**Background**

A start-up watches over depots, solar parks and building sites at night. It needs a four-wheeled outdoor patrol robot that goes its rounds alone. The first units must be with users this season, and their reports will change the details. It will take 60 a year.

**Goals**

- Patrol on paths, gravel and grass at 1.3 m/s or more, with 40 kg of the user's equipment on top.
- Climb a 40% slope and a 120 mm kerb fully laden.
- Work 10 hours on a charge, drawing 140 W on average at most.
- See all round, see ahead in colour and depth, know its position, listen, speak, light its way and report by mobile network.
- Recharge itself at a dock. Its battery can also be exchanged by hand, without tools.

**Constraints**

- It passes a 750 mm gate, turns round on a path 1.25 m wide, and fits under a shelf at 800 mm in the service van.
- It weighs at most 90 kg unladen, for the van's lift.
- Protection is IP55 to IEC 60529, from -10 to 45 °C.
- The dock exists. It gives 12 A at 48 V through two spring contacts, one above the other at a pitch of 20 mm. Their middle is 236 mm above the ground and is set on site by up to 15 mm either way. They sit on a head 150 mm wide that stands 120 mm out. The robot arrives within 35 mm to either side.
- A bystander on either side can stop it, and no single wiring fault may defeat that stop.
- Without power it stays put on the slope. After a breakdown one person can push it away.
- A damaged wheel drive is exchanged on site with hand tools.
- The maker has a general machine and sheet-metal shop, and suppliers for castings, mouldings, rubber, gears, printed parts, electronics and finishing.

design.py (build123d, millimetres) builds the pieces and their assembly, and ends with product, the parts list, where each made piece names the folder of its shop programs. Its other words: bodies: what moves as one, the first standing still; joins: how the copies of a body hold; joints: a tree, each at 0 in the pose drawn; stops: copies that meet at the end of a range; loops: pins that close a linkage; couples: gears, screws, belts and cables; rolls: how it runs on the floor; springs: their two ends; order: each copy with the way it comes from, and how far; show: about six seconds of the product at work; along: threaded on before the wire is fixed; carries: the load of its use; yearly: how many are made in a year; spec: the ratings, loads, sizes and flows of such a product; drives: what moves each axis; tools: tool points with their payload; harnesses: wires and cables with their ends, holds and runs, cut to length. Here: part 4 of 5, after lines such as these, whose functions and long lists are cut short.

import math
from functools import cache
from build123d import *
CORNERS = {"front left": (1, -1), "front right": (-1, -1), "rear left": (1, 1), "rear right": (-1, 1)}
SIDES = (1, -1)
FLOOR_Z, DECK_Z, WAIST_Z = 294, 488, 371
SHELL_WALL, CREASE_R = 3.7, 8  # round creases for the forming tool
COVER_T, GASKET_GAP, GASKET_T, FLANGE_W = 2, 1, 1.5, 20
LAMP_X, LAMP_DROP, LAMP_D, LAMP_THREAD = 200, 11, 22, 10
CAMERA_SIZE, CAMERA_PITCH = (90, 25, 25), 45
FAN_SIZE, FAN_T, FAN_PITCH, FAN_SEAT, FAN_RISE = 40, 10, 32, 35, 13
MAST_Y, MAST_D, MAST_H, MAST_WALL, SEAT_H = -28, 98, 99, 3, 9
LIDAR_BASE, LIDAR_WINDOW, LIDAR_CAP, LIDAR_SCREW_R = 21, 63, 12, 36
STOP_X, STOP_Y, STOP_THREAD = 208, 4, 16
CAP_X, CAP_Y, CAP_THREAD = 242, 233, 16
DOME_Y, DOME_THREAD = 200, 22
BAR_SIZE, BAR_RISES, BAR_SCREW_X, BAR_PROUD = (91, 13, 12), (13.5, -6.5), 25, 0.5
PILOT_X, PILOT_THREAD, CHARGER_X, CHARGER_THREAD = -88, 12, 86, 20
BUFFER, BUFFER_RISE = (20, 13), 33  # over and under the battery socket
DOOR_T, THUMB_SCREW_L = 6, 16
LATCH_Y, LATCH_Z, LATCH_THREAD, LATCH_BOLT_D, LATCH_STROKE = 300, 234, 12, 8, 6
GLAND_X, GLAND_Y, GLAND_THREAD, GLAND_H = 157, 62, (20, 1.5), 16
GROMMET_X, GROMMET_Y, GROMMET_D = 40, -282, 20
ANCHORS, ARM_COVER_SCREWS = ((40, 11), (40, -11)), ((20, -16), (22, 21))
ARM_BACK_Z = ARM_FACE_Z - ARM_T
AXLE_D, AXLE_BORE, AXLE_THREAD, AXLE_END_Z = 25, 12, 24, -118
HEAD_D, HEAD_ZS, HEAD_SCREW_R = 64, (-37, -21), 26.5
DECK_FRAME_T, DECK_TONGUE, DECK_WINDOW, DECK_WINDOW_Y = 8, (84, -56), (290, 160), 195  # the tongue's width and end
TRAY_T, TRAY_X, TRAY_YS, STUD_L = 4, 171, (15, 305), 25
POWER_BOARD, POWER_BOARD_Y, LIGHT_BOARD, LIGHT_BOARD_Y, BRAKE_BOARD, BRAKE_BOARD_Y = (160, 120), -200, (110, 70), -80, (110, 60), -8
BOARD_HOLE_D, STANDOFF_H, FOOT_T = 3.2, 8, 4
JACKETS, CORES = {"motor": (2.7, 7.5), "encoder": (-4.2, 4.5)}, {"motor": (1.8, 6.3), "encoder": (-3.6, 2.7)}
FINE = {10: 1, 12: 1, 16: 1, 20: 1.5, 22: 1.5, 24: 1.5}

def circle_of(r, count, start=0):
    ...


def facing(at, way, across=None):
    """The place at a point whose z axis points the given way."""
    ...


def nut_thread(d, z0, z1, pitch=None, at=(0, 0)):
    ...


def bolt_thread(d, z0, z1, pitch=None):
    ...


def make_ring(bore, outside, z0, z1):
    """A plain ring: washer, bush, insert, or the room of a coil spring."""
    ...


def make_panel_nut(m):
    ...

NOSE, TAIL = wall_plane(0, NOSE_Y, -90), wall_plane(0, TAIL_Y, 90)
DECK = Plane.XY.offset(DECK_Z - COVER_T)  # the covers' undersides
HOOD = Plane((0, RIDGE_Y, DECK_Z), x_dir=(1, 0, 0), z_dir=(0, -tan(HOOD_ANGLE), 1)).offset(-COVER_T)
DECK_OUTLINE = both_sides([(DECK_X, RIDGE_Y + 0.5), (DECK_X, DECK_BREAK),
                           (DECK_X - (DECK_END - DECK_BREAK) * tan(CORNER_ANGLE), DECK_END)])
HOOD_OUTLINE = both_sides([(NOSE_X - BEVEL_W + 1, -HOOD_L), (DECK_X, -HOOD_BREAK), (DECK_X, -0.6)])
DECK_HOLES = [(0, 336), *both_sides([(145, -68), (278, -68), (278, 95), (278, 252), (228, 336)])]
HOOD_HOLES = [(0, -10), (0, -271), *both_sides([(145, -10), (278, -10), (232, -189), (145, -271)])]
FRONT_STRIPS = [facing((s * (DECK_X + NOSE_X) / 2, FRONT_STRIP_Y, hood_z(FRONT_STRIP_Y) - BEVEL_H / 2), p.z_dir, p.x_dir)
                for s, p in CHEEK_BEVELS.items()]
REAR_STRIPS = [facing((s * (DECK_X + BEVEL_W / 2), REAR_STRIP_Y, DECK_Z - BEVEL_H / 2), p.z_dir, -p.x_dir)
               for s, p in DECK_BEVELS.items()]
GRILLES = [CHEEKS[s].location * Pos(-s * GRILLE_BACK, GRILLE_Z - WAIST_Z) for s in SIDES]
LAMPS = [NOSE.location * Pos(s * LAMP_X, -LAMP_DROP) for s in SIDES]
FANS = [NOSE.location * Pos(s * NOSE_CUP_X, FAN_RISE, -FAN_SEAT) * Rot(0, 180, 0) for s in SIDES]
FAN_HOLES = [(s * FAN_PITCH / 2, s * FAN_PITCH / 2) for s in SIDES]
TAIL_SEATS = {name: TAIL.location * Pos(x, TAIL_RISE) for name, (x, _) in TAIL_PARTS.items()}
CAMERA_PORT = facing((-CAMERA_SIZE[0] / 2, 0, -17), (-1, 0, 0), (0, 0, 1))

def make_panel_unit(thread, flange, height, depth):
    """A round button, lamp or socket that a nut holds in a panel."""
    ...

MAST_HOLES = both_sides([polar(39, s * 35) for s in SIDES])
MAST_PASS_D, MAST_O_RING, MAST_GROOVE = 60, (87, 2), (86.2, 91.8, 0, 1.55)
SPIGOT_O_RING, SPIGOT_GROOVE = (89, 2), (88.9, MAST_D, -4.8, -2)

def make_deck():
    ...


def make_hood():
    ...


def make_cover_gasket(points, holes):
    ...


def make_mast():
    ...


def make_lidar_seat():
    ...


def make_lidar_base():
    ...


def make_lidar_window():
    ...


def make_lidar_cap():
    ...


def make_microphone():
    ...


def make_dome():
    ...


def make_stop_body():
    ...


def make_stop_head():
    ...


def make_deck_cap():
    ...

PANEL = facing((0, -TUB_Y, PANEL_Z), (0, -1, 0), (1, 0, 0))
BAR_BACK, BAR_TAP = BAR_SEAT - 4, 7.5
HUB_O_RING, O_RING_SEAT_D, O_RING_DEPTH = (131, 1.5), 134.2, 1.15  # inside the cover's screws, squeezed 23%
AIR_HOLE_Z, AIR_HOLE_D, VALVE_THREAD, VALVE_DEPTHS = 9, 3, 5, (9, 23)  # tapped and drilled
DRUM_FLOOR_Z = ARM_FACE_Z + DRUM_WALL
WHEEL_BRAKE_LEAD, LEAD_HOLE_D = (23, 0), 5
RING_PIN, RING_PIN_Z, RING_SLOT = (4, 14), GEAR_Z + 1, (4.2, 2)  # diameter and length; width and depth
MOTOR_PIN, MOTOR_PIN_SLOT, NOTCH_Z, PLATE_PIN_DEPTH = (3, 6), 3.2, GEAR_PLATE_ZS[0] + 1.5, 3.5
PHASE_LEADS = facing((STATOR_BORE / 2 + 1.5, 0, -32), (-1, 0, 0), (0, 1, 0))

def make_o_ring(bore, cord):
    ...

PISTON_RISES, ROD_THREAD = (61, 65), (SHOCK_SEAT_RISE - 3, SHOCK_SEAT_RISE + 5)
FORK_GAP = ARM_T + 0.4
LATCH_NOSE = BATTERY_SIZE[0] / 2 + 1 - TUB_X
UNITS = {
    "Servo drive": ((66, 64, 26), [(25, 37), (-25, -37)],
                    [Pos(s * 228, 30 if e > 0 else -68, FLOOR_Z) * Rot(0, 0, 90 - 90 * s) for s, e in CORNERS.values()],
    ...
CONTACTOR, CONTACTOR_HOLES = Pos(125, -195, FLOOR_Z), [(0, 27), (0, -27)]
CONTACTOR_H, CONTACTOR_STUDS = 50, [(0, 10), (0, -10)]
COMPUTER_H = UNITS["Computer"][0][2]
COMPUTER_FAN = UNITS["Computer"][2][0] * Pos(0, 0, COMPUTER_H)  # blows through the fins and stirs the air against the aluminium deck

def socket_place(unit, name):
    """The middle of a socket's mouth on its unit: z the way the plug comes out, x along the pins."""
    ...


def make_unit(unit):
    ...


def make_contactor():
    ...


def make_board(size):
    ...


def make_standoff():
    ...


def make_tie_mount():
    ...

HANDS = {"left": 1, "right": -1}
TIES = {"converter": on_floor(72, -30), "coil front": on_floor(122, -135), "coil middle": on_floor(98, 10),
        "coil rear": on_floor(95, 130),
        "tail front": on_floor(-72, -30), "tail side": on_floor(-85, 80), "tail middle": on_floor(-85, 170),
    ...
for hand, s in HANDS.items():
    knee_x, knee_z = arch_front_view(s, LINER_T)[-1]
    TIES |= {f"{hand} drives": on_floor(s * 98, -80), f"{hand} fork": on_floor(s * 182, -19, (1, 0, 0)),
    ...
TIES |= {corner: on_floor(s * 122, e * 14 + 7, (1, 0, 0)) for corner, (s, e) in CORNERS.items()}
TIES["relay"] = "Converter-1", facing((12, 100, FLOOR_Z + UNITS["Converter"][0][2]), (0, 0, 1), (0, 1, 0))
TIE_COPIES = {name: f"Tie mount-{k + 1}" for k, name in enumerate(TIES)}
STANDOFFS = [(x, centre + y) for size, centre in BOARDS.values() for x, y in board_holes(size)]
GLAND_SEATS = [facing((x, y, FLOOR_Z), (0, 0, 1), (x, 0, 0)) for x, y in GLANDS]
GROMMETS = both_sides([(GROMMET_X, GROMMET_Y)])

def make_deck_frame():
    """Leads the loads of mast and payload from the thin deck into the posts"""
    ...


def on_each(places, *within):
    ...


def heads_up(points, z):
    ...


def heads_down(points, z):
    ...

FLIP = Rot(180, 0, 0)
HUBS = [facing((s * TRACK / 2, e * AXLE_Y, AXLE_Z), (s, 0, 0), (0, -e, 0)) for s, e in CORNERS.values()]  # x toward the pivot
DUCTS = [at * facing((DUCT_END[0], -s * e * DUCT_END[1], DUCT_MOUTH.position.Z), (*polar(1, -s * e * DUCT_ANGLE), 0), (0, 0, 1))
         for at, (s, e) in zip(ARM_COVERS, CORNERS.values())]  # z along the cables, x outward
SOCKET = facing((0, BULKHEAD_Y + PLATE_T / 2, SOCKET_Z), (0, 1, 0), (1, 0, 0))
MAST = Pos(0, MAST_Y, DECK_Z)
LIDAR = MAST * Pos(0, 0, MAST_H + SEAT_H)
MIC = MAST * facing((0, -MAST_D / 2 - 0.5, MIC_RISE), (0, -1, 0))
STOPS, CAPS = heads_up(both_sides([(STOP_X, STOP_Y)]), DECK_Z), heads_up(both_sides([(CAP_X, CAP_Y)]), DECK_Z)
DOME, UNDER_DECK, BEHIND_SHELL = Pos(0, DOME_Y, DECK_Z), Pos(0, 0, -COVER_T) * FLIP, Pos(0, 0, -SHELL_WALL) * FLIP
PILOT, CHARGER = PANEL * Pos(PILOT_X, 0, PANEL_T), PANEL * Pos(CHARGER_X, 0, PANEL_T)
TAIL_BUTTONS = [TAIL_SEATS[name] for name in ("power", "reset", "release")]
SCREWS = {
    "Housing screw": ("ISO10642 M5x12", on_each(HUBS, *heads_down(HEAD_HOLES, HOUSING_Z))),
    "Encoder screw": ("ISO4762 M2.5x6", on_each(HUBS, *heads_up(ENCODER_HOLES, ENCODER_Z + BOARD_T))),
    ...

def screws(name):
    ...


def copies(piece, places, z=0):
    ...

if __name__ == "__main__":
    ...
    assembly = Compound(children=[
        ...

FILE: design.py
        TAIL_SEATS["reset"] * make_panel_unit(16, 19, 2, 24),  # Reset button-1
        TAIL_SEATS["release"] * make_panel_unit(16, 19, 2, 24),  # Brake release button-1
        TAIL_SEATS["user"] * make_panel_unit(20, 25, 9, 20),  # User socket-1

        DECK.location * make_deck(),  # Deck-1
        DECK.offset(-DECK_FRAME_T).location * make_deck_frame(),  # Deck frame-1
        HOOD.location * make_hood(),  # Hood-1
        DECK.offset(-GASKET_T).location * make_cover_gasket(DECK_OUTLINE, DECK_HOLES),  # Deck gasket-1
        HOOD.offset(-GASKET_T).location * make_cover_gasket(HOOD_OUTLINE, HOOD_HOLES),  # Hood gasket-1
        MAST * make_mast(),  # Mast-1
        *copies(make_o_ring(*MAST_O_RING), [MAST, LIDAR * FLIP], MAST_GROOVE[3] / 2),  # Mast O-ring
        MAST * Pos(0, 0, MAST_H + sum(SPIGOT_GROOVE[2:]) / 2) * make_o_ring(*SPIGOT_O_RING),  # Spigot O-ring-1
        *copies(make_ring(4, 5, -6, 0), on_each([MAST], *heads_down(MAST_HOLES, 0))),  # Mast insert
        MAST * Pos(0, 0, MAST_H) * make_lidar_seat(),  # Mast top-1
        LIDAR * make_lidar_base(),  # Lidar base-1
        LIDAR * Pos(0, 0, LIDAR_BASE) * make_lidar_window(),  # Lidar window-1
        LIDAR * Pos(0, 0, LIDAR_BASE + LIDAR_WINDOW) * make_lidar_cap(),  # Lidar cap-1
        MIC * make_microphone(),  # Microphone-1
        DOME * make_dome(),  # Dome aerial-1
        DOME * UNDER_DECK * make_panel_nut(DOME_THREAD),  # Dome nut-1
        *copies(make_stop_body(), STOPS),  # Emergency stop button
        *copies(make_stop_head(), STOPS),  # Emergency stop head
        *copies(make_deck_cap(), CAPS),  # Deck cap
        *copies(make_panel_nut(16), on_each(STOPS + CAPS, UNDER_DECK) + on_each(TAIL_BUTTONS, BEHIND_SHELL)),  # Panel nut

        *copies(make_unit("Servo drive"), UNITS["Servo drive"][2]),  # Servo drive
        *copies(make_unit("Converter"), UNITS["Converter"][2]),  # Converter
        *copies(make_unit("Brake chopper"), UNITS["Brake chopper"][2]),  # Brake chopper
        *copies(make_unit("Safety relay"), UNITS["Safety relay"][2]),  # Safety relay
        *copies(make_unit("Inertial unit"), UNITS["Inertial unit"][2]),  # Inertial unit
        *copies(make_unit("Computer"), UNITS["Computer"][2]),  # Computer
        *copies(make_unit("Router"), UNITS["Router"][2]),  # Router
        *copies(make_unit("Satellite receiver"), UNITS["Satellite receiver"][2]),  # Satellite receiver
        CONTACTOR * make_contactor(),  # Contactor-1
        Pos(0, POWER_BOARD_Y, FLOOR_Z + STANDOFF_H) * make_board(POWER_BOARD),  # Power board-1
        Pos(0, LIGHT_BOARD_Y, FLOOR_Z + STANDOFF_H) * make_board(LIGHT_BOARD),  # Light board-1
        Pos(0, BRAKE_BOARD_Y, FLOOR_Z + STANDOFF_H) * make_board(BRAKE_BOARD),  # Brake board-1
        *copies(make_standoff(), heads_up(STANDOFFS, FLOOR_Z)),  # Standoff
        *copies(make_tie_mount(), [at for _, at in TIES.values()]),  # Tie mount

        *screws("Housing screw"),  # Housing screw
        *screws("Encoder screw"),  # Encoder screw
        *screws("Holding brake screw"),  # Holding brake screw
        *screws("Gear plate screw"),  # Gear plate screw
        *screws("Hub cover screw"),  # Hub cover screw
        *screws("Brake anchor screw"),  # Brake anchor screw
        *screws("Arm cover screw"),  # Arm cover screw
        *screws("Pivot hub screw"),  # Pivot hub screw
        *screws("Pivot pin screw"),  # Pivot pin screw
        *screws("Rail screw"),  # Rail screw
        *screws("Cross member screw"),  # Cross member screw
        *screws("Gusset screw"),  # Gusset screw
        *screws("Gusset top screw"),  # Gusset top screw
        *screws("Belly screw, thread lock"),  # Belly screw, thread lock
        *screws("Slide screw, thread lock"),  # Slide screw, thread lock
        *screws("Socket screw"),  # Socket screw
        *screws("Floor screw, thread lock"),  # Floor screw, thread lock
        *screws("Post screw, thread lock"),  # Post screw, thread lock
        *screws("Payload screw, nylon patch"),  # Payload screw, nylon patch
        *screws("Deck frame screw, thread lock"),  # Deck frame screw, thread lock
        *screws("Bracket screw, thread lock"),  # Bracket screw, thread lock
        *screws("Floor unit screw, nylon patch"),  # Floor unit screw, nylon patch
        *screws("Tray unit screw, thread lock"),  # Tray unit screw, thread lock
        *screws("Board screw"),  # Board screw
        *screws("Shell screw"),  # Shell screw
        *screws("Deck screw"),  # Deck screw
        *screws("Hood screw"),  # Hood screw
        *screws("Bezel screw"),  # Bezel screw
        *screws("Camera screw"),  # Camera screw
        *screws("Fan screw"),  # Fan screw
        *screws("Computer fan screw"),  # Computer fan screw
        *screws("Mast screw"),  # Mast screw
        *screws("Seat screw"),  # Seat screw
        *screws("Lidar screw"),  # Lidar screw
        *screws("Panel screw, thread lock"),  # Panel screw, thread lock
        *screws("Bar screw"),  # Bar screw
    ])

# ================================================================ wiring
# Rail    Source                                      Feeds
# VBAT    battery, 48 V 30 A, main fuse               contactor, converter (7.5 A), user socket (4 A); dock and charger come in by ideal diodes
# VMOT    contactor, 48 V 30 A, precharged            four servo drives ("Left drives", "Right drives") and the chopper, 15 A fuse each
# +24V    converter, 5 A                              brake board ("Brake supply"); thence safety relay ("Relay") with the contactor's coil
#                                                     ("Coil"), the drives' logic ("... control") and the brakes
# +12V    converter, 12 A                             light board ("Low voltage"); thence, 4 A each, computer with its fan, router with lidar,
#                                                     and user socket, and with 2 A lamps, LED bars and fans
# +5V     converter, 3 A; each drive, 0.1 A           user socket ("Tail panel"); the encoder boards
# The silicone wires bear more than their fuses: AWG12 38 A behind 30 A, AWG16 21 A behind 15 A.
# A motor's phases carry 14.4 A rms at rated torque, 30 A at peak. A drive draws 11 A at rated torque and full speed; the four are held
# to 22 A together, which climbs 50% at full load and speed. Braking energy that the battery refuses goes into the chopper ("Chopper"),
# 800 W at 56 V; the computer, told by the battery, then keeps long descents under 150 W.
# Below 0 C the battery refuses charge, and dock or charger feeds its heater first.
# Each motor ("... motor"), absolute encoder and winding thermistor ("... encoder") hangs on the drive of its corner. Each brake hangs on the
# brake board ("... motor"), which on its drive's signal opens it with 24 V 1 A and then holds it with 0.4 A, 4 W.
# On patrol the electronics take 62 W, the brakes 15, the converter 8 and rolling 45: 130 W, or 10.2 hours with 5% kept back.
# Computer, drives, light board and battery share one CAN bus ("Bus 1" to "Bus 6"), terminated in computer and battery. The light board
# reports the volts on dock and charger socket ("Charge sense"); lamps, LED bars, fans and speakers hang on it ("... shell").
# Both stop buttons lie in series in both channels of the safety relay ("Stops"). Either drops the contactor, both STO inputs of each drive
# and the brakes' supply, while computer and encoders stay on. The relay resets only if the contactor's mirror contact has closed ("Coil").
# While the release button on the tail is held ("Tail panel"), all four brakes open, whatever stops, drives and computer do, so that the
# robot can be pushed. It stops driving with 5% of charge kept for this; a charger or a spare battery serves as well.
TIE_H = 5


def point(at, *offset):
    return [round(v, 3) for v in (at * Pos(*offset)).position]


def way(at, axis="z_dir"):
    return [round(v, 5) for v in getattr(Plane(at), axis)]


def terminal(copy, by, at, **more):
    """An end whose wires or plug leave along the z axis of its place."""
    return {"on": copy, "by": by, "at": point(at), "out": way(at), "row": way(at, "x_dir"), **more}


def socket(unit, name, n=1, **more):
    _, _, places, sockets = UNITS[unit]
    return terminal(f"{unit}-{n}", sockets[name][0], places[n - 1] * socket_place(unit, name), keyed="label and length", **more)


def header(board, ref, **more):
    return {"board": f"{board} board-1", "ref": ref, "keyed": "label and length", **more}


def ties(bundle, *names, aside=0, **more):
    return {name: {"tie": TIE_COPIES[name], "at": point(TIES[name][1], 0, aside, TIE_H + bundle / 2), "along": way(TIES[name][1], "x_dir"), **more}
            for name in names}


def harness(name, after, ends, holds, runs, **conductors):
    """A harness, with its cut lengths set in between the ends and holds of its runs."""
    lengths = iter(CUT_LENGTHS.get(name, ()))
    laid = []
    for run in runs:
        run = run if isinstance(run, dict) else {"via": run}
        via = [item for stop in run["via"][:-1] for item in ([stop, next(lengths, 0)] if isinstance(stop, str) else [list(stop)])]
        laid.append({**run, "via": [*via, run["via"][-1]]})
    return {"name": name, "after": after, "ends": ends, "holds": holds, "runs": laid, **conductors}


def supply(net, size, amps, plus=(2, 2), minus=(1, 1), ends=("a", "b")):
    """A red and a black wire, by their pins at the two ends."""
    return [[name, *[f"{end}.{pin}" for end, pin in zip(ends, pins)], f"{size} {colour}", amps]
            for name, pins, colour in ((net, plus, "red"), ("GND", minus, "black"))]


def cord(name, after, kind, d, a, b, *via, cores=None, **more):
    """One jacketed cable from a to b."""
    cable = {"kind": kind, "d": d, "from": "a", "to": "b", **({"cores": cores} if cores else {})}
    return harness(name, after, {"a": a, "b": b}, ties(d, *[stop for stop in via if isinstance(stop, str)], **more), [["a", *via, "b"]], cables=[cable])


def threaded(n):
    """A hub's plug: its housing goes on once the cores are through the axle, and it is plugged in once the corner is fitted."""
    return {"fitted_in_place": True, "after": f"Cable gland-{n}"}


def hub_cable(k, name, kind, cores, ends, inner, outer, tied=()):
    """One of a hub's cables: bare cores through the axle, the jacket from under the arm cover to above the floor, and plugs beyond.

    Each core is (net, pin in the hub, pin in the chassis, size, colour, amps). The plugs go on at the bench, where the hub is tested, and
    pass the arm, the axle nut and the floor. Silicone pots the cores in the bung and the jacket's end; it is left out
    """
    n, (x, d) = k + 1, JACKETS[name]
    covered, closed = f"Duct grommet-{n}", f"Cable gland-{n}"
    ends = {**ends, "arm": {"by": "strip", "at": point(DUCTS[k], x, 0, -35), "along": way(DUCTS[k]), "body": f"{list(CORNERS)[k]} arm", "after": covered},
            "bay": {"by": "strip", "at": point(GLAND_SEATS[k], x, 0, GLAND_H + 12), "along": [0, 0, 1], "after": closed}}
    holds = {"bung": {"by": f"Axle bung-{n}", "at": point(HUBS[k], CORES[name][0], 0, AXLE_END_Z + 6), "along": way(HUBS[k]), "after": f"Axle sleeve-{n}"},
             "duct": {"by": covered, "at": point(DUCTS[k], x, 0, 0), "along": way(DUCTS[k]), "after": covered},
             "gland": {"by": closed, "at": point(GLAND_SEATS[k], x, 0, 4), "along": [0, 0, 1], "after": closed},
             **ties(2, *tied, aside=2.5, after=closed)}
    s, e = list(CORNERS.values())[k]
    runs = [*inner, ["bung", point(DUCTS[k], x, 0, -80), "arm"], ["arm", "duct", (s * (149 + x), e * 92, 219), "gland", "bay"], *outer]
    wires = [[net, a, b, f"{size} {colour}", amps] for pin, (net, start, end, size, colour, amps) in enumerate(cores, 1)
             for a, b in ((start, f"arm.{pin}"), (f"bay.{pin}", end))]
    cable = {"kind": kind, "d": d, "from": "arm", "to": "bay",
             "cores": [[net, str(pin), str(pin), f"{colour} {size}", amps] for pin, (net, _, _, size, colour, amps) in enumerate(cores, 1)]}
    return harness(f"{list(CORNERS)[k].capitalize()} {name}", f"Axle bung-{n}", ends, holds, runs, wires=wires, cables=[cable])


def motor_harness(k, s, e):
    n, hub, corner = k + 1, HUBS[k], list(CORNERS)[k]
    # Each brake comes with short leads, to which the wires are soldered; the joint stands at the brake's face
    if e < 0:
        brake = terminal(f"Wheel brake-{n}", "solder", hub * Pos(*WHEEL_BRAKE_LEAD, DRUM_FLOOR_Z) * FLIP, pitch=2, after=f"Wheel brake-{n}")
        brake_run = ["brake", point(hub, *WHEEL_BRAKE_LEAD, ARM_BACK_Z - 2), point(hub, 42, 0, ARM_BACK_Z - 16), "arm"]
    else:
        brake = terminal(f"Holding brake-{n - 2}", "solder", hub * Pos(27, 0, HEAD_ZS[1]) * FLIP, pitch=2)
        brake_run = ["brake", point(hub, 25, 0, -28), point(hub, 11, 2, -31), point(hub, 0, 4, -52), "bung"]
    ends = {"phases": terminal(f"Motor windings-{n}", "lead", hub * PHASE_LEADS, pitch=3.2), "brake": brake,
            "drive": socket("Servo drive", "motor", n, **threaded(n)), "board": header("Brake", f"J{6 + n}", **threaded(n))}
    cores = [*[(net, f"phases.{pin}", f"drive.{pin}", "AWG16 silicone", colour, 14.4)
               for pin, (net, colour) in enumerate((("U", "yellow"), ("V", "green"), ("W", "blue")), 1)],
             ("VBRAKE", "brake.1", "board.1", "AWG24 PTFE", "orange", 1), (f"BRAKE{n}", "brake.2", "board.2", "AWG24 PTFE", "black", 1)]
    inner = [["phases", point(hub, 11, 0, -31.5), point(hub, 4.5, 0, -38), point(hub, 2.5, 0, -58), "bung"], brake_run]
    outer = [["bay", (s * 186, (e * GLAND_Y + ends["drive"]["at"][1]) / 2, 358), "drive"],
             {"via": ["bay", (s * 150, e * 50, 348), (s * 144, e * 18 + 3, 325), corner, (s * 70, e * 24 - 8, 338), "board"], "cover": "twisted"}]
    return hub_cable(k, "motor", "5x1.35 silicone robot cable", cores, ends, inner, outer, [corner])


def encoder_harness(k, s, e):
    n, hub = k + 1, HUBS[k]
    ends = {"encoder": {"board": f"Encoder board-{n}", "ref": "J1"}, "drive": socket("Servo drive", "encoder", n, **threaded(n)),
            "sensor": terminal(f"Motor windings-{n}", "lead", hub * PHASE_LEADS * Pos(0, -3, 0), pitch=2)}
    pins = [*[f"encoder.{pin}" for pin in range(1, 7)], "sensor.1", "sensor.2"]
    nets = zip(("GND", "+5V", "CLOCK_P", "CLOCK_N", "DATA_N", "DATA_P", "NTC1", "NTC2"), ("black", "red", "green", "yellow", "grey", "pink", "white", "brown"))
    cores = [(net, pins[j], f"drive.{j + 1}", "AWG28 PTFE", colour, 0.1) for j, (net, colour) in enumerate(nets)]
    inner = [["encoder", point(hub, -3.6, 0, -55), "bung"], ["sensor", point(hub, 11, -3, -31), point(hub, -1, -4, -52), "bung"]]
    outer = [["bay", (s * 183, (e * GLAND_Y + ends["drive"]["at"][1]) / 2, 368), "drive"]]
    return hub_cable(k, "encoder", "8x0.08 screened twisted-pair robot cable", cores, ends, inner, outer)


def control_harness(k, s, e):
    n, corner = k + 1, list(CORNERS)[k]
    ends = {"a": header("Brake", f"J{2 + n}"), "b": socket("Servo drive", "control", n)}
    nets = (("LOGIC", "red"), ("GND", "black"), ("STO1", "yellow"), ("STO2", "orange"), (f"OPEN{n}", "white"))
    return harness(f"{corner.capitalize()} control", BOARDS_IN, ends, ties(5, corner, aside=-1),
                   [{"via": ["a", (s * 68, e * 12 - 8, 342), corner, (s * 180, e * 18 - 18, 345), "b"], "cover": "braid"}],
                   wires=[[net, f"a.{pin}", f"b.{pin}", f"AWG22 {colour}", 0.1] for pin, (net, colour) in enumerate(nets, 1)])


def drives_harness(hand, s):
    front, rear = (1, 3) if s > 0 else (2, 4)
    ends = {"a": header("Power", f"J{2 + front}"), "b": socket("Servo drive", "power", front),
            "c": header("Power", f"J{2 + rear}"), "d": socket("Servo drive", "power", rear)}
    first, fork = f"{hand} drives", f"{hand} fork"
    runs = [["a", (s * 80, -140, 345), first], ["c", (s * 70, -135, 350), first], {"via": [first, (s * 120, -28, 304), fork], "cover": "braid"},
            [fork, (s * 255, -21, 310), (s * 268, -42, 352), "b"], [fork, (s * 255, -17, 310), (s * 268, 4, 352), "d"]]
    wires = supply(f"DRIVE{front}", "AWG16 silicone", 11) + supply(f"DRIVE{rear}", "AWG16 silicone", 11, ends="cd")
    return harness(f"{hand.capitalize()} drives", BOARDS_IN, ends, ties(8, first, fork), runs, wires=wires)


def shell_harness(k, hand, s):
    n, cheek, liner = k + 1, f"{hand} cheek", f"{hand} liner"
    ends = {"plug": header("Light", f"J{5 + n}", after=SHELL_ON),
            "lamp": terminal(f"Head lamp-{n}", "lead", LAMPS[k] * Pos(0, 0, -18) * FLIP, pitch=1.6),
            "front": terminal(f"Front LED bar-{n}", "lead", FRONT_STRIPS[k] * Pos(-35, 0, -SHELL_WALL - 4) * FLIP, pitch=1.6),
            "rear": terminal(f"Rear LED bar-{n}", "lead", REAR_STRIPS[k] * Pos(105, 0, -SHELL_WALL - 4) * FLIP, pitch=1.6),
            "fan": terminal(f"Fan-{n}", "lead", FANS[k] * Pos(0, 0, FAN_T), pitch=1.6),
            "speaker": terminal(f"Speaker-{n}", "lead", GRILLES[k] * Pos(0, 0, -16) * FLIP, pitch=1.6)}
    runs = [["lamp", cheek], ["fan", (s * 170, -282, 386), cheek], [cheek, (s * 255, -215, 372), liner], ["front", (s * 240, -200, 385), liner],
            ["speaker", liner], ["rear", (s * 280, -100, 430), (s * 255, -175, 380), liner],
            {"via": [liner, (s * 152, -160, 338), (s * 85, -110, 352), "plug"], "cover": "braid"}]
    loads = (("lamp", "white", 0.15), ("front", "yellow", 0.15), ("rear", "orange", 0.25), ("fan", "blue", 0.1))
    wires = [wire for j, (end, colour, amps) in enumerate(loads) for wire in (
        ["VLED", f"plug.{2 * j + 1}", f"{end}.1", "AWG24 red", amps], [end.upper(), f"plug.{2 * j + 2}", f"{end}.2", f"AWG24 {colour}", amps])]
    wires += [[f"{hand.upper()}_N", "plug.9", "speaker.2", "AWG24 grey", 0.5], [f"{hand.upper()}_P", "plug.10", "speaker.1", "AWG24 violet", 0.5]]
    return harness(f"{hand.capitalize()} shell", TIE_COPIES["right liner"], ends, ties(3.5, cheek) | ties(6.5, liner), runs, wires=wires)


def bus(n, after, a, b, *via, **more):
    cores = [["CANH", "1", "1", "yellow", 0.1], ["CANL", "2", "2", "green", 0.1], ["GND", "3", "3", "black", 0.1]]
    return cord(f"Bus {n}", after, "3x0.14 twisted CAN cable", 3.2, a, b, *via, cores=cores, **more)


def tail_plug(copy, name, plug, depth):
    return terminal(copy, plug, TAIL_SEATS[name] * Pos(0, 0, -depth) * FLIP, after=SHELL_ON, keyed="label and length")


# The free lengths of each harness, run by run.
CUT_LENGTHS = {
    **{f"{end} {hand} {name}": lengths for hand in HANDS for end, name, lengths in (
        ("Front", "motor", [125, 80, 80, 35, 185, 24, 95, 115, 120]), ("Rear", "motor", [125, 110, 80, 35, 185, 24, 105, 110, 115]),
        ("Front", "encoder", [85, 125, 90, 35, 185, 24, 130]), ("Rear", "encoder", [85, 125, 90, 35, 185, 24, 135]))},
    "Front left control": [115, 160], "Front right control": [115, 135], "Rear left control": [115, 135], "Rear right control": [115, 160],
    "Left drives": [125, 145, 130, 180, 180], "Right drives": [125, 145, 130, 180, 180], "Left shell": [115, 165, 130, 135, 120, 270, 200],
    "Right shell": [115, 165, 130, 135, 120, 270, 200], "Battery": [225], "Battery enable": [205], "Contactor": [63, 66],
    "Converter": [285, 135], "Low voltage": [160], "Coil": [45, 160, 125, 130], "Chopper": [195], "Brake supply": [140], "Relay": [105, 120],
    "Charge sense": [195], "Computer fan": [85], "Charging": [95, 110, 180, 90, 30, 130, 95, 105], "Stops": [125, 175, 155, 225, 155],
    "Tail panel": [265, 115, 95, 145, 95, 205, 125, 195, 120, 110, 155, 95, 105],
    "Computer supply": [195, 85], "Router supply": [175, 55], "Bus 1": [290], "Bus 2": [95], "Bus 3": [295, 295], "Bus 4": [95],
    "Bus 5": [120, 150], "Bus 6": [450], "Audio": [160, 90], "Network": [63], "Inertial unit": [110], "Camera": [165, 280, 72],
    "Satellite receiver": [80], "Microphone": [265], "Lidar": [280], "Radio aerial": [180], "Satellite aerial": [180],
}
BOARDS_IN, PANEL_ON, TRAY_BUILT, TRAY_IN = "Board screw-12", "Panel screw, thread lock-10", "Tray unit screw, thread lock-12", "Deck post-8"
SHELL_ON, DECK_BUILT, DECK_ON = "Shell screw-6", "Panel nut-4", "Deck frame screw, thread lock-4"
STUDS = [CONTACTOR * facing((x, y, CONTACTOR_H + 3), (-1, 0, 0), (0, 0, 1)) for x, y in CONTACTOR_STUDS]
POLES = [PANEL * facing((BAR_SCREW_X, rise, BAR_BACK), (-1, 0, 0), (0, 0, -1)) for rise in BAR_RISES]
HARNESSES = [
    *[lay(k, *signs) for lay in (motor_harness, encoder_harness, control_harness) for k, signs in enumerate(CORNERS.values())],
    *[drives_harness(hand, s) for hand, s in HANDS.items()],
    *[shell_harness(k, hand, s) for k, (hand, s) in enumerate(HANDS.items())],
    harness("Battery", BOARDS_IN, {"a": terminal("Battery socket-1", "lead", SOCKET * Pos(6, 0, -12) * FLIP, pitch=6),
                                   "b": header("Power", "J1", fitted_in_place=True)}, {},
            [["a", (30, -275, 245), (*GROMMETS[0], 280), (*GROMMETS[0], 310), (42, -262, 358), "b"]], wires=supply("BAT_IN", "AWG12 silicone", 25)),
    harness("Battery enable", BOARDS_IN, {"a": terminal("Battery socket-1", "lead", SOCKET * Pos(-8, 0, -12) * FLIP, pitch=2),
                                          "b": header("Power", "J9")}, {},
            [["a", (15, -282, 250), (GROMMET_X - 5, GROMMET_Y, 282), (GROMMET_X - 5, GROMMET_Y, 305), (20, -262, 338), "b"]],
            wires=[["EN1", "a.1", "b.1", "AWG22 white", 0.1], ["EN2", "a.2", "b.2", "AWG22 brown", 0.1]]),
    harness("Contactor", BOARDS_IN, {"a": header("Power", "J2"), "out": terminal("Contactor-1", "ring M5", STUDS[0]),
                                     "in": terminal("Contactor-1", "ring M5", STUDS[1])}, {}, [["a", "in"], ["a", "out"]],
            wires=[["VBAT", "a.1", "in.1", "AWG12 silicone red", 22], ["VMOT", "a.2", "out.1", "AWG12 silicone orange", 22]]),
    harness("Converter", BOARDS_IN, {"a": header("Power", "J7"), "b": socket("Converter", "48 V")}, ties(4.5, "converter"),
            [["a", (-45, -190, 360), (20, -135, 355), (68, -75, 320), "converter", (66, 40, 345), "b"]], wires=supply("CONV", "AWG18 silicone", 4)),
    harness("Low voltage", BOARDS_IN, {"a": socket("Converter", "12 V"), "b": header("Light", "J1")}, {},
            [{"via": ["a", (-46, 10, 355), "b"], "cover": "twisted"}], wires=supply("+12V", "AWG16 silicone", 9)),
    harness("Chopper", BOARDS_IN, {"a": header("Power", "J14"), "b": socket("Brake chopper", "power")}, {},
            [{"via": ["a", (-25, -172, 362), (-110, -205, 358), "b"], "cover": "twisted"}], wires=supply("CHOPPER", "AWG16 silicone", 14.4)),
    harness("Brake supply", BOARDS_IN, {"a": socket("Converter", "24 V"), "b": header("Brake", "J1")}, {},
            [{"via": ["a", (-14, 60, 356), "b"], "cover": "twisted"}], wires=supply("+24V", "AWG20", 2.2, (1, 1), (2, 2))),
    harness("Relay", BOARDS_IN, {"a": header("Brake", "J2"), "b": socket("Safety relay", "supply")}, ties(5, "relay"),
            [{"via": ["a", (12, 45, 346), "relay", (0, 165, 350), "b"], "cover": "braid"}],
            wires=[[net, f"a.{pin}", f"b.{pin}", f"AWG20 {colour}", amps] for pin, (net, colour, amps) in enumerate(
                (("+24V", "red", 2), ("SAFE1", "yellow", 1.7), ("GND", "black", 0.3), ("SAFE2", "orange", 0.1)), 1)]),
    harness("Charge sense", BOARDS_IN, {"a": header("Power", "J13"), "b": header("Light", "J10")}, {},
            [{"via": ["a", (-72, -215, 342), (-20, -130, 342), "b"], "cover": "twisted"}],
            wires=[[net, f"a.{pin}", f"b.{pin}", f"AWG24 {colour}", 0.01] for pin, (net, colour) in enumerate(
                (("DOCK_V", "white"), ("CHARGER_V", "grey"), ("GND", "black")), 1)]),
    harness("Computer fan", TRAY_BUILT, {"a": terminal("Fan-3", "lead", COMPUTER_FAN * facing((-FAN_SIZE / 2, 8, 6), (-1, 0, 0), (0, 1, 0)), pitch=1.6),
                                         "b": socket("Computer", "fan")}, {},
            [["a", point(COMPUTER_FAN, -74, 3, 0), "b"]], wires=supply("FAN", "AWG24", 0.1, (1, 1), (2, 2))),
    harness("Coil", BOARDS_IN, {"a": terminal("Contactor-1", "lead", CONTACTOR * facing((0, 20, 20), (0, 1, 0), (1, 0, 0)), pitch=2),
                                "b": socket("Safety relay", "coil")}, ties(4, "coil front", "coil middle", "coil rear"),
            [["a", "coil front", (112, -60, 322), "coil middle", "coil rear", (70, 185, 345), "b"]],
            wires=[*supply("COIL", "AWG22", 0.15, (1, 1), (2, 2)),
                   ["MIRROR1", "a.3", "b.3", "AWG22 white", 0.05], ["MIRROR2", "a.4", "b.4", "AWG22 grey", 0.05]]),
    harness("Charging", "Socket nut-1",
            {"plus": terminal("Bar screw-1", "ring M4", POLES[0]), "minus": terminal("Bar screw-3", "ring M4", POLES[1]),
             "socket": terminal("Charger socket-1", "solder", CHARGER * Pos(0, 0, -20) * FLIP, pitch=6),
             "lamp": terminal("Charge lamp-1", "lead", PILOT * Pos(0, 0, -20) * FLIP, pitch=2),
             **{name: header("Power", ref, after=PANEL_ON) for name, ref in (("dock", "J10"), ("charger", "J11"), ("pilot", "J12"))}},
            {"below": {"at": [*GROMMETS[1], 275], "along": [0, 0, 1]}, "above": {"at": [*GROMMETS[1], 305], "along": [0, 0, 1]}},
            [["plus", (-20, -310, 245), "below"], ["minus", (-22, -308, 232), "below"], ["socket", (40, -292, 212), (-25, -284, 235), "below"],
             ["lamp", (-65, -288, 238), "below"], {"via": ["below", "above"], "cover": "tape"}, ["above", (-50, -255, 362), "dock"],
             ["above", (-52, -262, 350), "charger"], ["above", (-68, -258, 340), "pilot"]],
            wires=[["DOCK", "plus.1", "dock.2", "AWG16 silicone red", 12], ["GND", "minus.1", "dock.1", "AWG16 silicone black", 12],
                   *supply("CHARGER", "AWG16 silicone", 10, ends=("socket", "charger")),
                   *supply("PILOT", "AWG24", 0.01, (1, 1), (2, 2), ("lamp", "pilot"))]),
    harness("Stops", BOARDS_IN,
            {"relay": socket("Safety relay", "stops"),
             **{hand: terminal(f"Emergency stop button-{n}", "Micro-Fit 2x2", STOPS[n - 1] * Pos(0, 0, -28) * FLIP, after=DECK_ON)
                for n, hand in enumerate(HANDS, 1)}},
            ties(4, "stops", "left stop", "right stop", after=TRAY_IN),
            [["relay", (38, 205, 372), "stops"],
             *[{"via": ["stops", (30 + s * 15, 70, 378), (s * 65, 32, 380), f"{hand} stop", (s * 185, -5, 395), hand], "cover": "braid"}
               for hand, s in HANDS.items()]],
            wires=[[f"CH{c}{part}", a, b, f"AWG22 {colour}", 0.05] for c, colour in ((1, "yellow"), (2, "orange")) for part, a, b in (
                ("_OUT", f"relay.{2 * c - 1}", f"left.{2 * c - 1}"), ("_LINK", f"left.{2 * c}", f"right.{2 * c - 1}"),
                ("_IN", f"right.{2 * c}", f"relay.{2 * c}"))]),
    harness("Tail panel", BOARDS_IN,
            {"board": header("Power", "J8"), "light": header("Light", "J8"), "converter": socket("Converter", "5 V"),
             "relay": socket("Safety relay", "reset"), "brakes": header("Brake", "J11"),
             "release": tail_plug("Brake release button-1", "release", "Micro-Fit 2x1", 24),
             "power": tail_plug("Power button-1", "power", "JST XH 2", 24), "reset": tail_plug("Reset button-1", "reset", "JST XH 2", 24),
             "user": tail_plug("User socket-1", "user", "Micro-Fit 2x3", 20)},
            ties(5, "tail front") | ties(7.5, "tail side", "tail middle", "tail rear") | ties(7.5, "tail wall", after=SHELL_ON),
            [{"via": ["board", (-25, -215, 345), (-28, -160, 345), (-68, -110, 318), "tail front", "tail side", "tail middle", "tail rear", "tail wall"],
              "cover": "braid"},
             ["light", (-2, -25, 352), (-68, 30, 325), "tail side"], ["brakes", (-45, 32, 338), (-78, 50, 312), "tail side"],
             ["tail wall", (30, 322, 400), (100, 296, 412), "release"],
             ["converter", (-72, 120, 352), (-85, 140, 312), "tail middle"], ["relay", (-18, 250, 345), (-35, 270, 310), "tail rear"],
             ["tail wall", (20, 312, 402), (62, 300, 420), "power"], ["tail wall", (-22, 305, 412), "reset"], ["tail wall", (-50, 298, 412), "user"]],
            wires=[["USER48", "board.1", "user.1", "AWG20 red", 4], ["GND", "board.3", "user.4", "AWG20 black", 4],
                   ["USER", "light.1", "user.2", "AWG20 yellow", 4], ["GND", "light.2", "user.5", "AWG20 black", 4],
                   ["+5V", "converter.1", "user.3", "AWG20 orange", 3], ["GND", "converter.2", "user.6", "AWG20 black", 3],
                   ["EN1", "board.2", "power.1", "AWG22 white", 0.1], ["EN2", "board.4", "power.2", "AWG22 brown", 0.1],
                   ["+24V", "brakes.1", "release.1", "AWG20 violet", 1.6], ["RELEASE", "brakes.2", "release.2", "AWG20 green", 1.6],
                   ["RESET1", "relay.1", "reset.1", "AWG22 blue", 0.05], ["RESET2", "relay.2", "reset.2", "AWG22 grey", 0.05]]),
    harness("Computer supply", TRAY_IN, {"a": header("Light", "J2"), "b": socket("Computer", "power")}, ties(3.6, "computer"),
            [{"via": ["a", (-70, -35, 372), "computer", "b"], "cover": "twisted"}], wires=supply("COMPUTER", "AWG20", 2.1, (1, 1), (2, 2))),
    harness("Router supply", TRAY_IN, {"a": header("Light", "J3"), "b": socket("Router", "power")}, ties(3.6, "router"),
            [{"via": ["a", (75, -35, 372), "router", "b"], "cover": "twisted"}], wires=supply("ROUTER", "AWG20", 1.5, (1, 1), (2, 2))),
    bus(1, TRAY_IN, socket("Computer", "can"), socket("Servo drive", "can b", 2), (-160, 65, 405), (-215, 0, 385), (-232, -65, 368)),
    bus(2, BOARDS_IN, socket("Servo drive", "can a", 2), socket("Servo drive", "can b", 4), (-236, -19, 352)),
    bus(3, BOARDS_IN, socket("Servo drive", "can a", 4), socket("Servo drive", "can b", 3), (-205, 68, 366), (-135, 72, 335), "bus",
        (135, 72, 335), (205, 68, 366)),
    bus(4, BOARDS_IN, socket("Servo drive", "can a", 3), socket("Servo drive", "can b", 1), (236, -19, 352)),
    bus(5, BOARDS_IN, socket("Servo drive", "can a", 1), header("Light", "J4"), (212, -104, 348), "bus end", (75, -80, 342)),
    bus(6, BOARDS_IN, terminal("Battery socket-1", "lead", SOCKET * Pos(-8, 5, -12) * FLIP), header("Light", "J9"),
        (10, -290, 240), (GROMMET_X, GROMMET_Y - 5, 282), (GROMMET_X, GROMMET_Y - 5, 310), (32, -245, 372), (30, -110, 360)),
    cord("Audio", TRAY_IN, "2x0.14 screened cable", 3.2, header("Light", "J5"), socket("Computer", "audio"), (-80, -40, 365), "audio",
         cores=[["AUDIO", "1", "1", "white", 0.01], ["AUDIO_RETURN", "2", "2", "brown", 0.01]]),
    cord("Inertial unit", TRAY_IN, "USB cable", 3.5, socket("Inertial unit", "usb"), socket("Computer", "imu")),
    cord("Network", TRAY_BUILT, "Cat6 slim patch cable", 3.8, socket("Computer", "lan"), socket("Router", "lan")),
    cord("Satellite receiver", TRAY_BUILT, "USB cable", 3.5, socket("Computer", "gnss"), socket("Satellite receiver", "usb")),
    cord("Camera", SHELL_ON, "USB cable", 4, terminal("Depth camera-1", "USB-C", NOSE.location * CAMERA_PORT), socket("Computer", "camera"),
         (-95, -300, 360), "camera front", (-88, -150, 345), (-100, -70, 370), "camera"),
    cord("Microphone", "Microphone-1", "microphone cable", 2.5, terminal("Microphone-1", "lead", MIC * Pos(0, 0, -16) * FLIP),
         socket("Computer", "mic", after=DECK_ON), (-12, -35, 535), (-14, -28, 485), (-45, 15, 432)),
    cord("Lidar", "Seat screw-2", "Cat6 cable", 5, terminal("Lidar base-1", "lead", LIDAR * Pos(0, 0, -6) * FLIP),
         socket("Router", "lidar", after=DECK_ON), (5, -28, 485), (65, 5, 422)),
    cord("Radio aerial", DECK_BUILT, "coax", 2.8, terminal("Dome aerial-1", "lead", DOME * Pos(0, 4, -12) * FLIP), socket("Router", "aerial"),
         (15, 235, 432), (60, 255, 425)),
    cord("Satellite aerial", DECK_BUILT, "coax", 2.8, terminal("Dome aerial-1", "lead", DOME * Pos(0, -4, -12) * FLIP),
         socket("Satellite receiver", "aerial"), (25, 190, 445), (85, 225, 462)),
]


# ================================================================ the product
def made(folder, material, finish, **more):
    return {"folder": folder, "material": material, "finish": finish, **more}


def bought(name, material, finish, grams, *threads, **more):
    return {"bought": name, "material": material, "finish": finish, "grams": grams, **({"threads": list(threads)} if threads else {}), **more}


def panel_nut(m):
    return bought(f"panel nut M{m} x {FINE[m]}", "brass, nickel-plated", "nickel", m / 5, nut_thread(m, 0, 3, FINE[m]))


def panel_thread(m, length):
    return bolt_thread(m, -length, 0, FINE[m])


PLATE, SHEET, STEEL = "aluminium 6061-T6", "aluminium 5052-H32", "alloy steel 42CrMo4"
BLACK, PAINT, NYLON = "#1d1e20 anodised", "#1e2024 paint", "#2e2e2e plastic"
MOTOR = "frameless brushless motor 115 x 25, bore 72, 48 V 800 W, 4.3 N m"
WHEEL_BRAKE = "spring-applied wheel brake 40 N m, 24 V, 116 x 37, with hand release"
HOLDING_BRAKE = "spring-applied holding brake 4.5 N m, 24 V, bore 10, 62 x 24"
DAMPER = "oil damper, 99 between eyes, 25 stroke, with rebound buffer, spring cap and 45 mm eye sleeve"
LATCH = "spring latch M12 x 1, bevelled 8 mm bolt, 6 stroke, knob with rest position, with lock nut and seal"
LIDAR_UNIT = "3D lidar, 16 beams, 360 degrees, Ethernet, 12 V 12 W, IP67"
CAMERA = "colour and depth camera 90 x 25 x 25, USB 3, 5 V 2 W"
STOP = "emergency stop button 16 mm, 25 mm head, twist release, 2 NC, IP65"
HEAD_LAMP, CHARGE_LAMP = "LED lamp 22 mm, M10 stud, 12 V 1.5 W, IP67", "green LED pilot lamp 12 mm, 48 V 0.3 W, IP67"
CHARGER_SOCKET = "charger socket, 2 poles, 20 A, M20, IP67, with tethered cap"
BEARING_PLACES = {"Sun": "6800", "Pilot": "696", "Planet": "6001"}
# Bearings that are ordered with seals or extra clearance, and the grams of their inner and outer rings.
BEARING_TYPES = {"Pivot": ("6004-2RS", 24, 45), "Outboard": ("6004 C3", 24, 45), "Inboard": ("6005 C3", 29, 51)}
BRIGHT_SCREWS = ("Panel screw, thread lock", "Hub cover screw", "Bar screw")

PIECES = {
    "Side plate": made("side_plate", PLATE, BLACK),
    "Front frame": made("front_frame", PLATE, BLACK),
    "Bulkhead": made("bulkhead", PLATE, BLACK),
    "Belly plate": made("belly_plate", SHEET, BLACK),
    "Battery slide": made("battery_slide", "HDPE", "white plastic"),
    "Rail": made("rail", PLATE, BLACK),
    "Gusset": made("gusset", PLATE, BLACK),
    "Outrigger": made("outrigger", PLATE, BLACK),
    "Floor plate": made("floor_plate", SHEET, BLACK),
    "Floor gasket": made("floor_gasket", "foam", "black rubber"),
    "Shell bracket": made("shell_bracket", "mild steel S235", "zinc steel"),
    "Deck post": made("deck_post", PLATE, "aluminium"),
    "Electronics tray": made("electronics_tray", SHEET, "aluminium"),
    "Battery door": made("battery_door", SHEET, BLACK),
    "Door gasket": made("door_gasket", "foam", "black rubber"),  # closed-cell EPDM, self-adhesive
    "Charging panel": made("charging_panel", "PA12", NYLON),
    "Panel gasket": made("panel_gasket", "foam", "black rubber"),
    "Charging bar": made("charging_bar", "copper", "copper"),
    "Pivot pin": made("pivot_pin", STEEL, "zinc steel"),
    "Pivot hub": made("pivot_hub", PLATE, BLACK),
    "Pivot spacer": made("pivot_spacer", PLATE, "aluminium"),
    "Pivot collar": made("pivot_collar", STEEL, "zinc steel"),
    "Swing arm": made("swing_arm", "aluminium 7075-T6", BLACK),
    "Arm cover A": made("arm_cover_a", "PA12", NYLON),
    "Arm cover B": made("arm_cover_b", "PA12", NYLON),
    "Coil spring": made("coil_spring", "spring steel", "black paint"),
    "Axle": made("axle", STEEL, "blackened steel"),
    "Axle sleeve": made("axle_sleeve", "stainless steel 303", "stainless steel"),
    "Motor housing": made("motor_housing", PLATE, "aluminium"),
    "Encoder board": made("encoder_board", "FR4", "green"),
    "Rotor hub": made("rotor_hub", "aluminium 7075-T6", "aluminium"),
    "Sun shaft": made("sun_shaft", STEEL, "steel"),
    "Magnet holder": made("magnet_holder", PLATE, "aluminium"),
    "Gear plate": made("gear_plate", "aluminium 7075-T6", "aluminium"),
    "Planet pin": made("planet_pin", STEEL, "steel"),
    "Planet gear": made("planet_gear", STEEL, "steel"),
    "Planet carrier": made("planet_carrier", "aluminium 7075-T6", "aluminium"),
    "Ring gear": made("ring_gear", STEEL, "steel"),
    "Hub shell": made("hub_shell", PLATE, BLACK),
    "Hub cover": made("hub_cover", PLATE, "aluminium"),
    "Brake cover": made("brake_cover", PLATE, BLACK),
    "Shell": made("shell", "ABS", PAINT),
    **{f"{corner.capitalize()} liner": made(f"{corner.replace(' ', '_')}_liner", "PA12", "black plastic") for corner in CORNERS},
    "Screw cup": made("screw_cup", "PA12", "black plastic"),
    "Nose frame": made("nose_frame", "PA12", PAINT),
    "Camera bezel": made("camera_bezel", "PA12", "#3a3a38 plastic"),
    "Camera panel": made("camera_panel", "acrylic", "#08080a plastic"),
    "Vent filter": made("vent_filter", "foam", "black"),  # open-cell, 30 pores an inch, water-repellent
    "Front light strip": made("front_light_strip", "acrylic", "#d2d6dc plastic"),  # opal
    "Rear light strip": made("rear_light_strip", "acrylic", "#d2d6dc plastic"),
    "Speaker grille": made("speaker_grille", "PA12", "#3a3a38 plastic"),
    "Deck": made("deck", SHEET, "#363b44 paint"),
    "Deck frame": made("deck_frame", PLATE, "aluminium"),
    "Hood": made("hood", SHEET, "#363b44 paint"),
    "Deck gasket": made("deck_gasket", "foam", "black rubber"),
    "Hood gasket": made("hood_gasket", "foam", "black rubber"),
    "Mast": made("mast", "PA12", NYLON),
    "Mast top": made("mast_top", "PA12", NYLON),
    "Power board": made("power_board", "FR4", "green"),
    "Light board": made("light_board", "FR4", "green"),
    "Brake board": made("brake_board", "FR4", "green"),

    "Tyre": bought("tubeless pneumatic tyre 4.10-6, lug tread, 320 x 112, 130 kg", "rubber NR", "black rubber", 1750),
    "Tyre valve": bought("screw-in tyre valve M5 with cap", "brass, nickel-plated", "nickel", 9, bolt_thread(VALVE_THREAD, -7, 0)),
    "Motor stator": bought(MOTOR, "laminated silicon steel", "steel", 550),
    "Motor windings": bought(MOTOR, "copper, potted", "copper", 370),
    "Motor rotor": bought(MOTOR, "steel ring with neodymium magnets", "nickel", 367),
    "Wheel brake": bought(WHEEL_BRAKE, "steel", "zinc steel", 1250, *[nut_thread(6, DRUM_FLOOR_Z, DRUM_FLOOR_Z + 14, at=p) for p in ANCHORS]),
    "Wheel brake disc": bought(WHEEL_BRAKE, "steel hub, disc with linings", "black", 110),
    "Brake release lever": bought(WHEEL_BRAKE, "stainless steel", "stainless steel", 10),
    "Holding brake": bought(HOLDING_BRAKE, "steel", "zinc steel", 360),
    "Holding brake disc": bought(HOLDING_BRAKE, "steel hub, disc with linings", "black", 30),
    "Encoder magnet": {"bought": "MAGNET 6x2.5"},  # magnetised across its diameter
    **{f"{place} bearing {ring}": {"bought": f"BEARING {size}"} for place, size in BEARING_PLACES.items() for ring in ("inner", "outer")},
    **{f"{place} bearing {ring}": bought(f"deep groove ball bearing {kind}", "bearing steel 100Cr6", "steel", grams)
       for place, (kind, *rings) in BEARING_TYPES.items() for ring, grams in zip(("inner", "outer"), rings)},
    "Shaft seal": bought("rotary shaft seal 30 x 47 x 7, type AS, nbr", "rubber", "black rubber", 16),
    "Hub O-ring": {"bought": "ORING {}x{}".format(*HUB_O_RING)},
    "Mast O-ring": {"bought": "ORING {}x{}".format(*MAST_O_RING)},
    "Spigot O-ring": {"bought": "ORING {}x{}".format(*SPIGOT_O_RING)},
    "Ring gear pin": {"bought": "ISO2338 {}x{}".format(*RING_PIN)},
    **{name: {"bought": "ISO2338 {}x{}".format(*MOTOR_PIN)} for name in ("Stator pin", "Gear plate pin")},
    "Bearing shim": bought("shim ring 20 x 28 x 0.5, steel, DIN 988", "steel", "steel", 1.2),
    "Battery latch": bought(LATCH, "stainless steel", "stainless steel", 20, panel_thread(LATCH_THREAD, -LATCH_NOSE)),
    "Battery latch bolt": bought(LATCH, "stainless steel", "black plastic", 12),
    "Battery buffer": {"bought": "FOOT {}x{}".format(*BUFFER)},
    "Bracket nut": {"bought": "CLINCH M6"},
    "Bar sleeve": bought("brass spacer sleeve 6 x 4.3 x 4", "brass", "brass", 0.5),  # carries the current from the lug to the bar
    "Axle bung": bought("slit cable sealing insert 12 x 10, two holes", "rubber EPDM", "black rubber", 1),
    "Duct grommet": bought("slit cable sealing insert 16 x 10, holes 7.5 and 4.5", "rubber EPDM", "black rubber", 1.7),
    "Axle key": bought("parallel key DIN6885 B 8 x 7 x 14, steel C45", "steel C45", "steel", 6.2),
    "Rotor key": bought("parallel key DIN6885 A 3 x 3 x 22, steel C45", "steel C45", "steel", 1.5),
    "Axle nut": bought("slotted lock nut DIN 70852 M24 x 1.5", "steel", "zinc steel", 33, nut_thread(AXLE_THREAD, 0, 7, 1.5)),
    "Damper body": bought(DAMPER, "aluminium", "aluminium", 105),
    "Damper rod": bought(DAMPER, "steel, hard-chromed", "chrome", 24, bolt_thread(8, *ROD_THREAD)),
    "Damper fork": bought("damper fork end M8 with spring seat 35", "steel", "black paint", 70, nut_thread(8, ROD_THREAD[0] - 0.5, ROD_THREAD[1]),
                          {**nut_thread(6, 0, 0), "from": [-FORK_GAP / 2, 0, 0], "to": [-17, 0, 0]}),
    "Bump stop": bought("damper bump ring 20 x 8 x 11", "rubber NBR", "black rubber", 3.4),
    "Rebound buffer": bought(DAMPER, "rubber NBR", "black rubber", 1),
    "Arm bush": bought("wrapped composite bush 8 x 10 x 12", "mild steel strip with sintered bronze and PTFE lining", "tin-plated steel", 2.54),
    "Upper damper bolt": bought("shoulder screw 10 x 70, M8, ISO 7379, 12.9, zinc flake ISO 10683", STEEL, "zinc flake", 57, bolt_thread(8, -13, 0)),
    "Lower damper bolt": bought("shoulder screw 8 x 20, M6, ISO 7379, A2", "stainless steel", "stainless steel", 15, bolt_thread(6, -11, 0)),
    "Damper nut": {"bought": "ISO7040 M8"},
    "Pivot nut": {"bought": "ISO7040 M12"},
    "Eye bolt": bought("eye bolt M6, stainless A2", "stainless steel", "stainless steel", 26, bolt_thread(6, -13, 0)),
    "Cable gland": bought("split cable gland M20 x 1.5, insert for cables of 7.5 and 4.5 mm, IP66", "PA6", "black plastic", 10,
                          bolt_thread(GLAND_THREAD[0], -8, 0, GLAND_THREAD[1])),
    "Grommet": bought("push-in rubber grommet 20 x 16 x 5", "rubber EPDM", "black rubber", 2.5),
    "Post stud": {"bought": f"ROD M6x{STUD_L}"},
    "Thumb screw": bought("knurled thumb screw DIN 464 M4 x 16, A2", "stainless steel", "stainless steel", 8.4, bolt_thread(4, -THUMB_SCREW_L, 0)),
    "Shell washer": bought("thick washer DIN 7349 M6, 17 x 3, A2 black", "stainless steel", "black", 4.6),
    "Shell insert": {"bought": "INSERT M3x5"},  # stands proud of the shell, as the stop that sets the gasket's squeeze
    "Mast insert": {"bought": "INSERT M4x6"},
    "Standoff": bought("hexagon standoff M3 x 8, male 6", "brass, nickel-plated", "nickel", 1.6,
                       bolt_thread(3, -6, 0), nut_thread(3, STANDOFF_H, STANDOFF_H - 6)),
    "Tie mount": bought("self-adhesive cable tie mount 19 x 19", "PA6", "white plastic", 0.7),
    "Battery": bought("LiFePO4 battery 48 V 29 Ah with BMS on CAN, thermistor, precharge and enable input, no charge below 0 C, "
                      "100 W heater fed by the charging current",
                      "cells in an aluminium case", "#24508c paint", 12000),
    "Battery socket": bought("blind-mate battery socket, 2 x 50 A and 5 signal poles, with leads", "PBT-GF30", "black plastic", 60),
    "Servo drive": bought("brushless servo drive 48 V, 15 A, 30 A peak, CANopen, separate logic supply, two STO inputs, SSI encoder and "
                          "thermistor inputs, brake signal", "aluminium", "#8c1c1c paint", 180),
    "Brake chopper": bought("shunt regulator, 56 V threshold, with 3.9 ohm braking resistor, 8 kJ, cooled by the chassis",
                            "aluminium", "aluminium", 320),
    "Converter": bought("DC-DC converter 48 V to 24 V 5 A, 12 V 12 A and 5 V 3 A, outputs current-limited", "aluminium", "aluminium", 520),
    "Safety relay": bought("two-channel safety relay 24 V 2 W with monitored reset, feedback loop and three 6 A contacts", "PC", "yellow plastic", 160),
    "Contactor": bought("sealed DC contactor 100 A, 24 V 3 W coil with suppressor, mirror contact, M5 studs with nuts", "PBT-GF30", "black plastic", 190),
    "Inertial unit": bought("inertial measurement unit, USB, 5 V 0.3 W", "aluminium", "red paint", 25),
    "Computer": bought("Linux computer 12 V 25 W, CAN, USB 3, Ethernet, fan socket, for air up to 70 C", "aluminium", "dark grey paint", 950,
                       *[nut_thread(3, COMPUTER_H, COMPUTER_H - 8, at=p) for p in FAN_HOLES]),
    "Router": bought("5G and Wi-Fi router 12 V 6 W, one port with passive 12 V feed, external aerial", "aluminium", "grey paint", 430),
    "Satellite receiver": bought("RTK satellite receiver, USB, 5 V 1 W, external aerial", "aluminium", "blue paint", 80),
    "Lidar base": bought(LIDAR_UNIT, "aluminium", "aluminium", 350, *[nut_thread(3, 0, 7, at=p) for p in circle_of(LIDAR_SCREW_R, 3, 90)]),
    "Lidar window": bought(LIDAR_UNIT, "PC", "#050506 plastic", 550),
    "Lidar cap": bought(LIDAR_UNIT, "aluminium", "aluminium", 90),
    "Depth camera": bought(CAMERA, "aluminium", "aluminium", 68,
                           *[nut_thread(3, -CAMERA_SIZE[2], 5 - CAMERA_SIZE[2], at=(s * CAMERA_PITCH / 2, 0)) for s in SIDES]),
    "Depth camera window": bought(CAMERA, "glass", "#22262a plastic", 4),
    "Microphone": bought("panel microphone 12 mm, IP65, with lead", "stainless steel", "stainless steel", 14),
    "Speaker": bought("loudspeaker 32 x 14, 8 ohm 2 W, IP65, with leads", "ABS", "black plastic", 18),
    "Dome aerial": bought("5G, Wi-Fi and GNSS dome antenna, M22 stud, with leads", "ASA", "#14181e plastic", 480, panel_thread(DOME_THREAD, 12)),
    "Deck cap": bought("aerial mount M16 with weather cap", "PA6", "black plastic", 14, panel_thread(CAP_THREAD, 9)),
    "Emergency stop button": bought(STOP, "PA6", "#f0c020 plastic", 14, panel_thread(STOP_THREAD, 10)),
    "Emergency stop head": bought(STOP, "PA6", "#d42020 plastic", 6),
    "Head lamp": bought(HEAD_LAMP, "aluminium", BLACK, 10, panel_thread(LAMP_THREAD, 18)),
    "Head lamp lens": bought(HEAD_LAMP, "PC", "white plastic", 1),
    "Charge lamp": bought(CHARGE_LAMP, "stainless steel", "stainless steel", 9, panel_thread(PILOT_THREAD, 20)),
    "Charge lamp lens": bought(CHARGE_LAMP, "PC", "#10a060 plastic", 0.2),
    "Charger socket": bought(CHARGER_SOCKET, "PA6", "black plastic", 16, panel_thread(CHARGER_THREAD, 20)),
    "Charger socket cap": bought(CHARGER_SOCKET, "PA6", "black plastic", 4),
    "User socket": bought("user socket, 6 poles, 5 A, M20, IP67", "PA6", "black plastic", 18, panel_thread(20, 20)),

    "Power button": bought("latching push button 16 mm, IP65", "stainless steel", "stainless steel", 14, panel_thread(16, 24)),
    "Reset button": bought("momentary push button 16 mm, IP65", "stainless steel", "stainless steel", 14, panel_thread(16, 24)),
    "Brake release button": bought("momentary push button 16 mm, 5 A, IP65", "stainless steel", "stainless steel", 14, panel_thread(16, 24)),
    "Front LED bar": bought("LED bar 114 x 18, 12 V 1.5 W, with leads", "aluminium", "white", 12),
    "Rear LED bar": bought("LED bar 230 x 18, 12 V 3 W, with leads", "aluminium", "white", 24),
    "Fan": bought("axial fan 40 x 40 x 10, 12 V 1 W, 11 m3/h", "PBT-GF30", "black plastic", 17),
    "Head lamp nut": panel_nut(LAMP_THREAD),
    "Charge lamp nut": panel_nut(PILOT_THREAD),
    "Panel nut": panel_nut(16),
    "Socket nut": panel_nut(CHARGER_THREAD),
    "Dome nut": panel_nut(DOME_THREAD),
    **{name: {"bought": standard, "finish": "stainless steel" if name in BRIGHT_SCREWS else "black zinc"} for name, (standard, _) in SCREWS.items()},
}


def numbered(piece, count, first=1):
    return [f"{piece}-{n}" for n in range(first, first + count)]


def of_corner(k, *pieces):
    """The copies of these pieces at corner k."""
    several = {"Axle key": 2, "Ring gear pin": 3, "Housing screw": 3, "Encoder screw": 2, "Holding brake screw": 3, "Gear plate screw": 4, "Hub cover screw": 6,
               "Brake anchor screw": 2, "Arm cover screw": 2, "Pivot hub screw": 4, "Pivot bearing inner": 2, "Pivot bearing outer": 2,
               "Planet pin": 3, "Planet gear": 3, "Planet bearing inner": 3, "Planet bearing outer": 3}
    names = []
    for piece in pieces:
        count = several.get(piece, 1)
        if piece == "Arm cover":
            names.append(f"Arm cover {'ABBA'[k]}-{k // 2 + 1}")
        elif piece.startswith("Holding brake"):
            names += numbered(piece, count * (k >= 2), (k - 2) * count + 1)
        elif k < 2 or not piece.startswith(("Wheel brake", "Brake")):
            names += numbered(piece, count, k * count + 1)
    return names


def hinge(name, on, at, axis=(1, 0, 0), **more):
    return {"name": name, "type": "hinge", "on": on, "moves": name, "at": list(at.position), "axis": list(axis), **more}


BODIES, JOINTS, JOINS, COUPLES, LOOPS, SPRINGS, ENDS, DRIVES = {"chassis": []}, [], [], [], [], [], [], []
